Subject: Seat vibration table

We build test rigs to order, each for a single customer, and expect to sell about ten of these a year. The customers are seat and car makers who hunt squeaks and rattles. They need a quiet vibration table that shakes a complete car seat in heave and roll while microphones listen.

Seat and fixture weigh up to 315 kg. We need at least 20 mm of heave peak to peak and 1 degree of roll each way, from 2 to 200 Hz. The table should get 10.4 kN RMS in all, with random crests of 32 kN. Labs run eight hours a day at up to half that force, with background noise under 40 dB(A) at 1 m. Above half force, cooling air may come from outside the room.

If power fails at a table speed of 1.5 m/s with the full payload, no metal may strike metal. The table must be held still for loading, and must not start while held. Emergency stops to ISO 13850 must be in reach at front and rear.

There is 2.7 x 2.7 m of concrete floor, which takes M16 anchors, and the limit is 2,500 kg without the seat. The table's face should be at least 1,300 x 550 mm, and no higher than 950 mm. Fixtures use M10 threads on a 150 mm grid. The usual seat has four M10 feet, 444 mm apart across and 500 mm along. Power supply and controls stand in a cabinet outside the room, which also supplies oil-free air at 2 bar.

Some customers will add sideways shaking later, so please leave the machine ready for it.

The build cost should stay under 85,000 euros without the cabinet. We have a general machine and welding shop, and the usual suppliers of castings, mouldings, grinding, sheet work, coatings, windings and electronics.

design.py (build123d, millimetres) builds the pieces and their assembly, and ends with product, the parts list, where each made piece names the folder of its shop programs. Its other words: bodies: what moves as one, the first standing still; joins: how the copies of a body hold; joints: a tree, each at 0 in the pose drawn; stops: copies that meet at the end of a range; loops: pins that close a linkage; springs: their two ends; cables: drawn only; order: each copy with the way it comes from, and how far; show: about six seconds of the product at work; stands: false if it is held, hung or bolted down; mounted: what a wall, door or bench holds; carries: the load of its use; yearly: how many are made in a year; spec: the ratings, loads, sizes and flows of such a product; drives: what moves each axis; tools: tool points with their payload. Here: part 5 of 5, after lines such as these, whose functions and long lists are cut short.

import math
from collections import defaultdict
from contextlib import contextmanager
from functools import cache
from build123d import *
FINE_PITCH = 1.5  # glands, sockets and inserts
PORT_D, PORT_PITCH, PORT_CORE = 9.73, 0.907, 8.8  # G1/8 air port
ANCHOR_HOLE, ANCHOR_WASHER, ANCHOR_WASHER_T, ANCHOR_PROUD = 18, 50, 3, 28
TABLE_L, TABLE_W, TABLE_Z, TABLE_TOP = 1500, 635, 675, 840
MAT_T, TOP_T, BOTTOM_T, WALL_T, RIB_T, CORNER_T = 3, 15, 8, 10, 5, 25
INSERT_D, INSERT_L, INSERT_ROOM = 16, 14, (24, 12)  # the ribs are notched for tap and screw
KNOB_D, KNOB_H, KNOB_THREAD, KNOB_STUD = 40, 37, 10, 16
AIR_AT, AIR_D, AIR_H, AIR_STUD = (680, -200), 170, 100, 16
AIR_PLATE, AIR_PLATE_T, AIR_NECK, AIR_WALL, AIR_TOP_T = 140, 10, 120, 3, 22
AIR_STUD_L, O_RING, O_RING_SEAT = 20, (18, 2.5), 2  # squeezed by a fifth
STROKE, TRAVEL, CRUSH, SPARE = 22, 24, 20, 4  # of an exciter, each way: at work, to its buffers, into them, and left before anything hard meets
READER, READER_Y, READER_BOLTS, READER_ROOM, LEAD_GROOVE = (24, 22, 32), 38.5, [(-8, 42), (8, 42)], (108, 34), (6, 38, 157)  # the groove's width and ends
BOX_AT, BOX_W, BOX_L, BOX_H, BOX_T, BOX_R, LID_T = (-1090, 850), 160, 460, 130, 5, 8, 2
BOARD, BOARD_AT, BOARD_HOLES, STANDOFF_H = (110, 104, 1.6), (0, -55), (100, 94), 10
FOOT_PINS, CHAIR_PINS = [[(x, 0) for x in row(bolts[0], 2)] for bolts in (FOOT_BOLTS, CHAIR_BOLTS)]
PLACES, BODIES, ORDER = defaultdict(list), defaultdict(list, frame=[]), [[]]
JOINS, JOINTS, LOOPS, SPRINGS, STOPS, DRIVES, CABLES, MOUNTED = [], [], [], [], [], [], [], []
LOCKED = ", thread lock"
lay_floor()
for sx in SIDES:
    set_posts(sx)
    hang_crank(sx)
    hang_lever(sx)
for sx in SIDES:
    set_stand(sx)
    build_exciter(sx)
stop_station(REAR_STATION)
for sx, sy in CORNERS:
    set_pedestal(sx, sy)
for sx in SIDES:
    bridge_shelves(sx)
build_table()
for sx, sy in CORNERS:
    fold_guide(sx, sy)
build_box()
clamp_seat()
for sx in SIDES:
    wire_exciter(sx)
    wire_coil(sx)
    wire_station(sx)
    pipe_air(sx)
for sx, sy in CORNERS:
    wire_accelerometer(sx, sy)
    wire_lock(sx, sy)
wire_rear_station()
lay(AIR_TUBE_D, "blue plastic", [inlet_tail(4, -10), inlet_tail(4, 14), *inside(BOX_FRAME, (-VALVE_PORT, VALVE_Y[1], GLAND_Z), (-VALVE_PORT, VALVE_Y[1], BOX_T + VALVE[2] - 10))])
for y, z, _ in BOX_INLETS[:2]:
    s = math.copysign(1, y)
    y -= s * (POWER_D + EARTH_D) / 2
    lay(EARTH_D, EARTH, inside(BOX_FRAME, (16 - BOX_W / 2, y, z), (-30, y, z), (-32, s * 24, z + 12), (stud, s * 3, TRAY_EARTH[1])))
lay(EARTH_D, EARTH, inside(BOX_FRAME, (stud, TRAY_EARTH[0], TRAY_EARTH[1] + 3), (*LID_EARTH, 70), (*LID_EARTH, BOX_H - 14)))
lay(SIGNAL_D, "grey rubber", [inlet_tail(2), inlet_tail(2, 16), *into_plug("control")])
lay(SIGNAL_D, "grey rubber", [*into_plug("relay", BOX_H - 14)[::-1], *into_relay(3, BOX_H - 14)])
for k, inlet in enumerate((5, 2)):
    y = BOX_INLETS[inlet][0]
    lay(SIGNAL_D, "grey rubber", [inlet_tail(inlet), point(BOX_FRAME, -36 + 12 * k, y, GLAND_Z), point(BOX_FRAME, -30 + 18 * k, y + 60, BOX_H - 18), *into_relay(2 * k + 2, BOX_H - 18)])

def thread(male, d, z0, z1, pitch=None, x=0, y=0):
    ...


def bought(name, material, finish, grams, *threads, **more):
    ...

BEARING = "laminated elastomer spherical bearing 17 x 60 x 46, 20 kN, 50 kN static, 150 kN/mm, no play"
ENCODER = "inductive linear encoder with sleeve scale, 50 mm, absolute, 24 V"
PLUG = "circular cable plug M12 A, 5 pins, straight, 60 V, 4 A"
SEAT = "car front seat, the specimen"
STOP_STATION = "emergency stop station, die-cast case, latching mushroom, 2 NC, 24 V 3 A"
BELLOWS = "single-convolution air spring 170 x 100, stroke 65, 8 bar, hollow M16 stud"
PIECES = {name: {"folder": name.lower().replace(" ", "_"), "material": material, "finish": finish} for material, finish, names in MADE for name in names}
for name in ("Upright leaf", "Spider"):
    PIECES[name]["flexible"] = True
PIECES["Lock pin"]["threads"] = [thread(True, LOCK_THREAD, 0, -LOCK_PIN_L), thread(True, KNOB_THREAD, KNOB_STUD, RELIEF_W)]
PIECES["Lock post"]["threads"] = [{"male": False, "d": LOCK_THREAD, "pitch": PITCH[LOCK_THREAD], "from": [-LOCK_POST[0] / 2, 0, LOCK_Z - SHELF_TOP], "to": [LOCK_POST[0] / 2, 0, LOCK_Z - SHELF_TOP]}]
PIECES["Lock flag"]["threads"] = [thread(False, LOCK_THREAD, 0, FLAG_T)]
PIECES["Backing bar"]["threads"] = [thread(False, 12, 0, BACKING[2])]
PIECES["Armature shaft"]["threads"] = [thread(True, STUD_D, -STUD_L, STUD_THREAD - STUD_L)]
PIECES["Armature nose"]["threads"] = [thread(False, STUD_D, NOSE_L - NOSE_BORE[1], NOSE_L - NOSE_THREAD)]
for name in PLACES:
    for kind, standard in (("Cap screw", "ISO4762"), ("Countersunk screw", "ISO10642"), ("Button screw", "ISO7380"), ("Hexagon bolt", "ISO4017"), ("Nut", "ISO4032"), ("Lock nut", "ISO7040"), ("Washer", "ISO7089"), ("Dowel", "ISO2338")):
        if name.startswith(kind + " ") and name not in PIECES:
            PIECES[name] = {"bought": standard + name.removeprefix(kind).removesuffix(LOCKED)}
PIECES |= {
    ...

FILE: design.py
    "Signal plug ring": bought(PLUG, "brass, nickel plated", "nickel", 13.5, thread(True, 12, 0, 8.5, 1)),
    "Signal plug pins": bought(PLUG, "brass, gold plated", "gold", 0.51),
    "Floor anchor": bought("wedge anchor stud M16 x 125 for concrete", "steel", "zinc steel", 75, thread(True, 16, 0, -ANCHOR_PROUD - 10)),
    "Anchor washer": bought("wide plain washer 17 x 50 x 3, steel 200 HV", "steel", "zinc steel", 41),
    "Table insert": bought("key-locking insert M10 in M16 x 1.5, 14 long", "stainless steel", "stainless steel", 13, thread(True, INSERT_D, 0, INSERT_L, FINE_PITCH), thread(False, 10, 0, INSERT_L)),
    "Lifting eye": bought("eye bolt DIN580 M16, 700 kg, steel C15E", "forged steel C15E", "blackened steel", 273, thread(True, 16, -27, 0)),
    "Ball knob" + LOCKED: bought("ball knob DIN 319 C40, M10, red", "phenolic plastic", "#8e1c28 plastic", 44, thread(False, 10, 0, KNOB_STUD + 2)),
    "Air spring": bought(BELLOWS, "rubber", "black rubber", 600, thread(True, AIR_STUD, -AIR_STUD_L, 0)),
    "Air spring top": bought(BELLOWS, "aluminium", "black paint", 600, thread(False, 12, AIR_TOP_T, 3)),
    "Air fitting": bought("push-in pneumatic fitting G1/8, 6 mm tube, straight, 10 bar", "brass", "nickel", 14, thread(True, PORT_D, 0, -6, PORT_PITCH)),
    "Air tee": bought("push-in pneumatic tee G1/8, 6 mm tube, swivelling, 10 bar", "brass", "nickel", 24, thread(True, PORT_D, 0, -6, PORT_PITCH)),
    "Air inlet": bought("push-in bulkhead union M12 x 1.5, 6 mm tube, 10 bar", "brass", "nickel", 20, thread(True, 12, 0, -16, FINE_PITCH)),
    "Levelling valve": bought("stacking proportional air levelling valve with low-pressure switch, 24 V 2 W, 6 mm push-in ports", "aluminium", "aluminium", 190),
    "Lever bearing outer ring": bought(BEARING, "steel", "blackened steel", 330),
    "Lever bearing inner sleeve": bought(BEARING, "steel", "steel", 260),
    "Magnet": bought("NdFeB N42SH arc magnet 333 x 293 x 160, 44.8 degrees, magnetised radially", "NdFeB", "nickel", 3000),
    "Stroke encoder head": bought(ENCODER, "aluminium", "black plastic", 60, *[thread(False, 4, 0, -12, x=x, y=y - READER_Y) for x, y in READER_BOLTS]),
    "Stroke encoder scale": bought(ENCODER, "stainless steel", "stainless steel", 120),
    "Coil protector": bought("bimetal winding protector 150 C, NC, flat insulated case 13.5 x 5.4 x 2.4, 24 V 1 A", "PPS", "white plastic", 1),
    "Safety relay": bought("safety relay PL e, 24 V 4 W, six dual-channel inputs, monitored reset and feedback, two instant and two delayed outputs", "PA6", "yellow plastic", 350),
    "Stop station case": bought(STOP_STATION, "aluminium", "yellow paint", 110),
    "Stop station button": bought(STOP_STATION, "PA6", "red plastic", 56),
    "Pendant socket": bought("keyed circular socket M25, 8 poles, 60 V 5 A", "brass", "nickel", 70, thread(True, 25, 0, -16, FINE_PITCH)),
    "Lead gland M25": bought("flat screw-in gland M25 x 1.5 with a six-hole silicone insert, 2 to 5 mm", "brass", "nickel", 40, thread(True, 25, 0, -8, FINE_PITCH)),
    "Accelerometer": bought("triaxial IEPE accelerometer 100 mV/g, captive M5 screw", "stainless steel", "stainless steel", 22, thread(True, 5, 0, -6)),
    "Cable gland M12": bought("screw-in gland M12 x 1.5 without locknut, clamps 3.5 to 7 mm", "PA6", "black plastic", 4, thread(True, 12, 0, -8, FINE_PITCH)),
    "Cable gland M32": bought("screw-in gland M32 x 1.5 without locknut, wide body, clamps 18 to 25 mm", "PA6", "black plastic", 38, thread(True, 32, 0, -8, FINE_PITCH)),
    "Drive socket": bought("keyed circular power socket M32, 2 poles and earth, 630 V 80 A, contacts 10 to 16 mm2", "brass", "nickel", 160, thread(True, 32, 0, -16, FINE_PITCH), thread(True, 34, 20, 6, FINE_PITCH)),
    "Control socket": bought("keyed circular socket M25, 19 poles, 60 V 5 A", "brass", "nickel", 70, thread(True, 25, 0, -16, FINE_PITCH)),
    "Sensor socket": bought("keyed circular socket M25, 16 screened contacts", "brass", "nickel", 70, thread(True, 25, 0, -16, FINE_PITCH)),
    "Board standoff": bought("hexagon standoff M3 x 10, male and female", "brass", "nickel", 2, thread(True, 3, 0, -BOX_T), thread(False, 3, STANDOFF_H, STANDOFF_H - 7)),
    "Seat upholstery": bought(SEAT, "upholstered steel frame", "#2b2b2e plastic", 12000, prop=True),
    "Headrest": bought(SEAT, "upholstered steel frame", "#2b2b2e plastic", 600, prop=True),
    "Headrest post": bought(SEAT, "steel", "chrome", 150, prop=True),
    "Seat frame": bought(SEAT, "steel", "black paint", 8000, prop=True),
    "Seat side shield": bought(SEAT, "PP", "#3c3c3f plastic", 400, prop=True),
    "Seat front foot": bought(SEAT, "steel", "zinc steel", 400, prop=True),
    "Seat rear foot": bought(SEAT, "steel", "black paint", 300, prop=True),
}


def road(*strokes, seconds):
    return [{"move": {"exciter A": a * STROKE, "exciter B": b * STROKE}, "seconds": seconds} for a, b in strokes]


product = {
    "name": "Seat vibration test platform",
    "yearly": 10,
    "pieces": PIECES,
    "bodies": dict(BODIES),
    "joins": JOINS,
    "joints": JOINTS,
    "loops": LOOPS,
    "springs": SPRINGS,
    "stops": STOPS,
    "drives": DRIVES,
    "tools": [{"on": "Top skin-1", "at": [0, 0, TABLE_TOP - MAT_T], "payload_kg": 315}],
    "cables": CABLES,
    "order": ORDER[0],
    "show": [*road((1, 1), (-1, -1), (1, 1), (-1, -1), seconds=0.45), *road((0.95, -0.95), (-0.95, 0.95), (0.95, -0.95), (-0.95, 0.95), seconds=0.5),
             *road((0.6, 0.1), (-0.8, -0.3), (0.3, 0.9), (-0.2, -0.7), (0.9, 0.4), (-0.6, 0.3), (0.2, -0.5), (0, 0), seconds=0.25)],
    "carries": [{"on": ["Top skin-1"], "newtons": 3090}],
    "stands": False,
    "mounted": MOUNTED,
    "spec": {"size": [2425, 2410, None], "grams": 1850000, "mates": [["Table insert-1", "M10"]]},
}
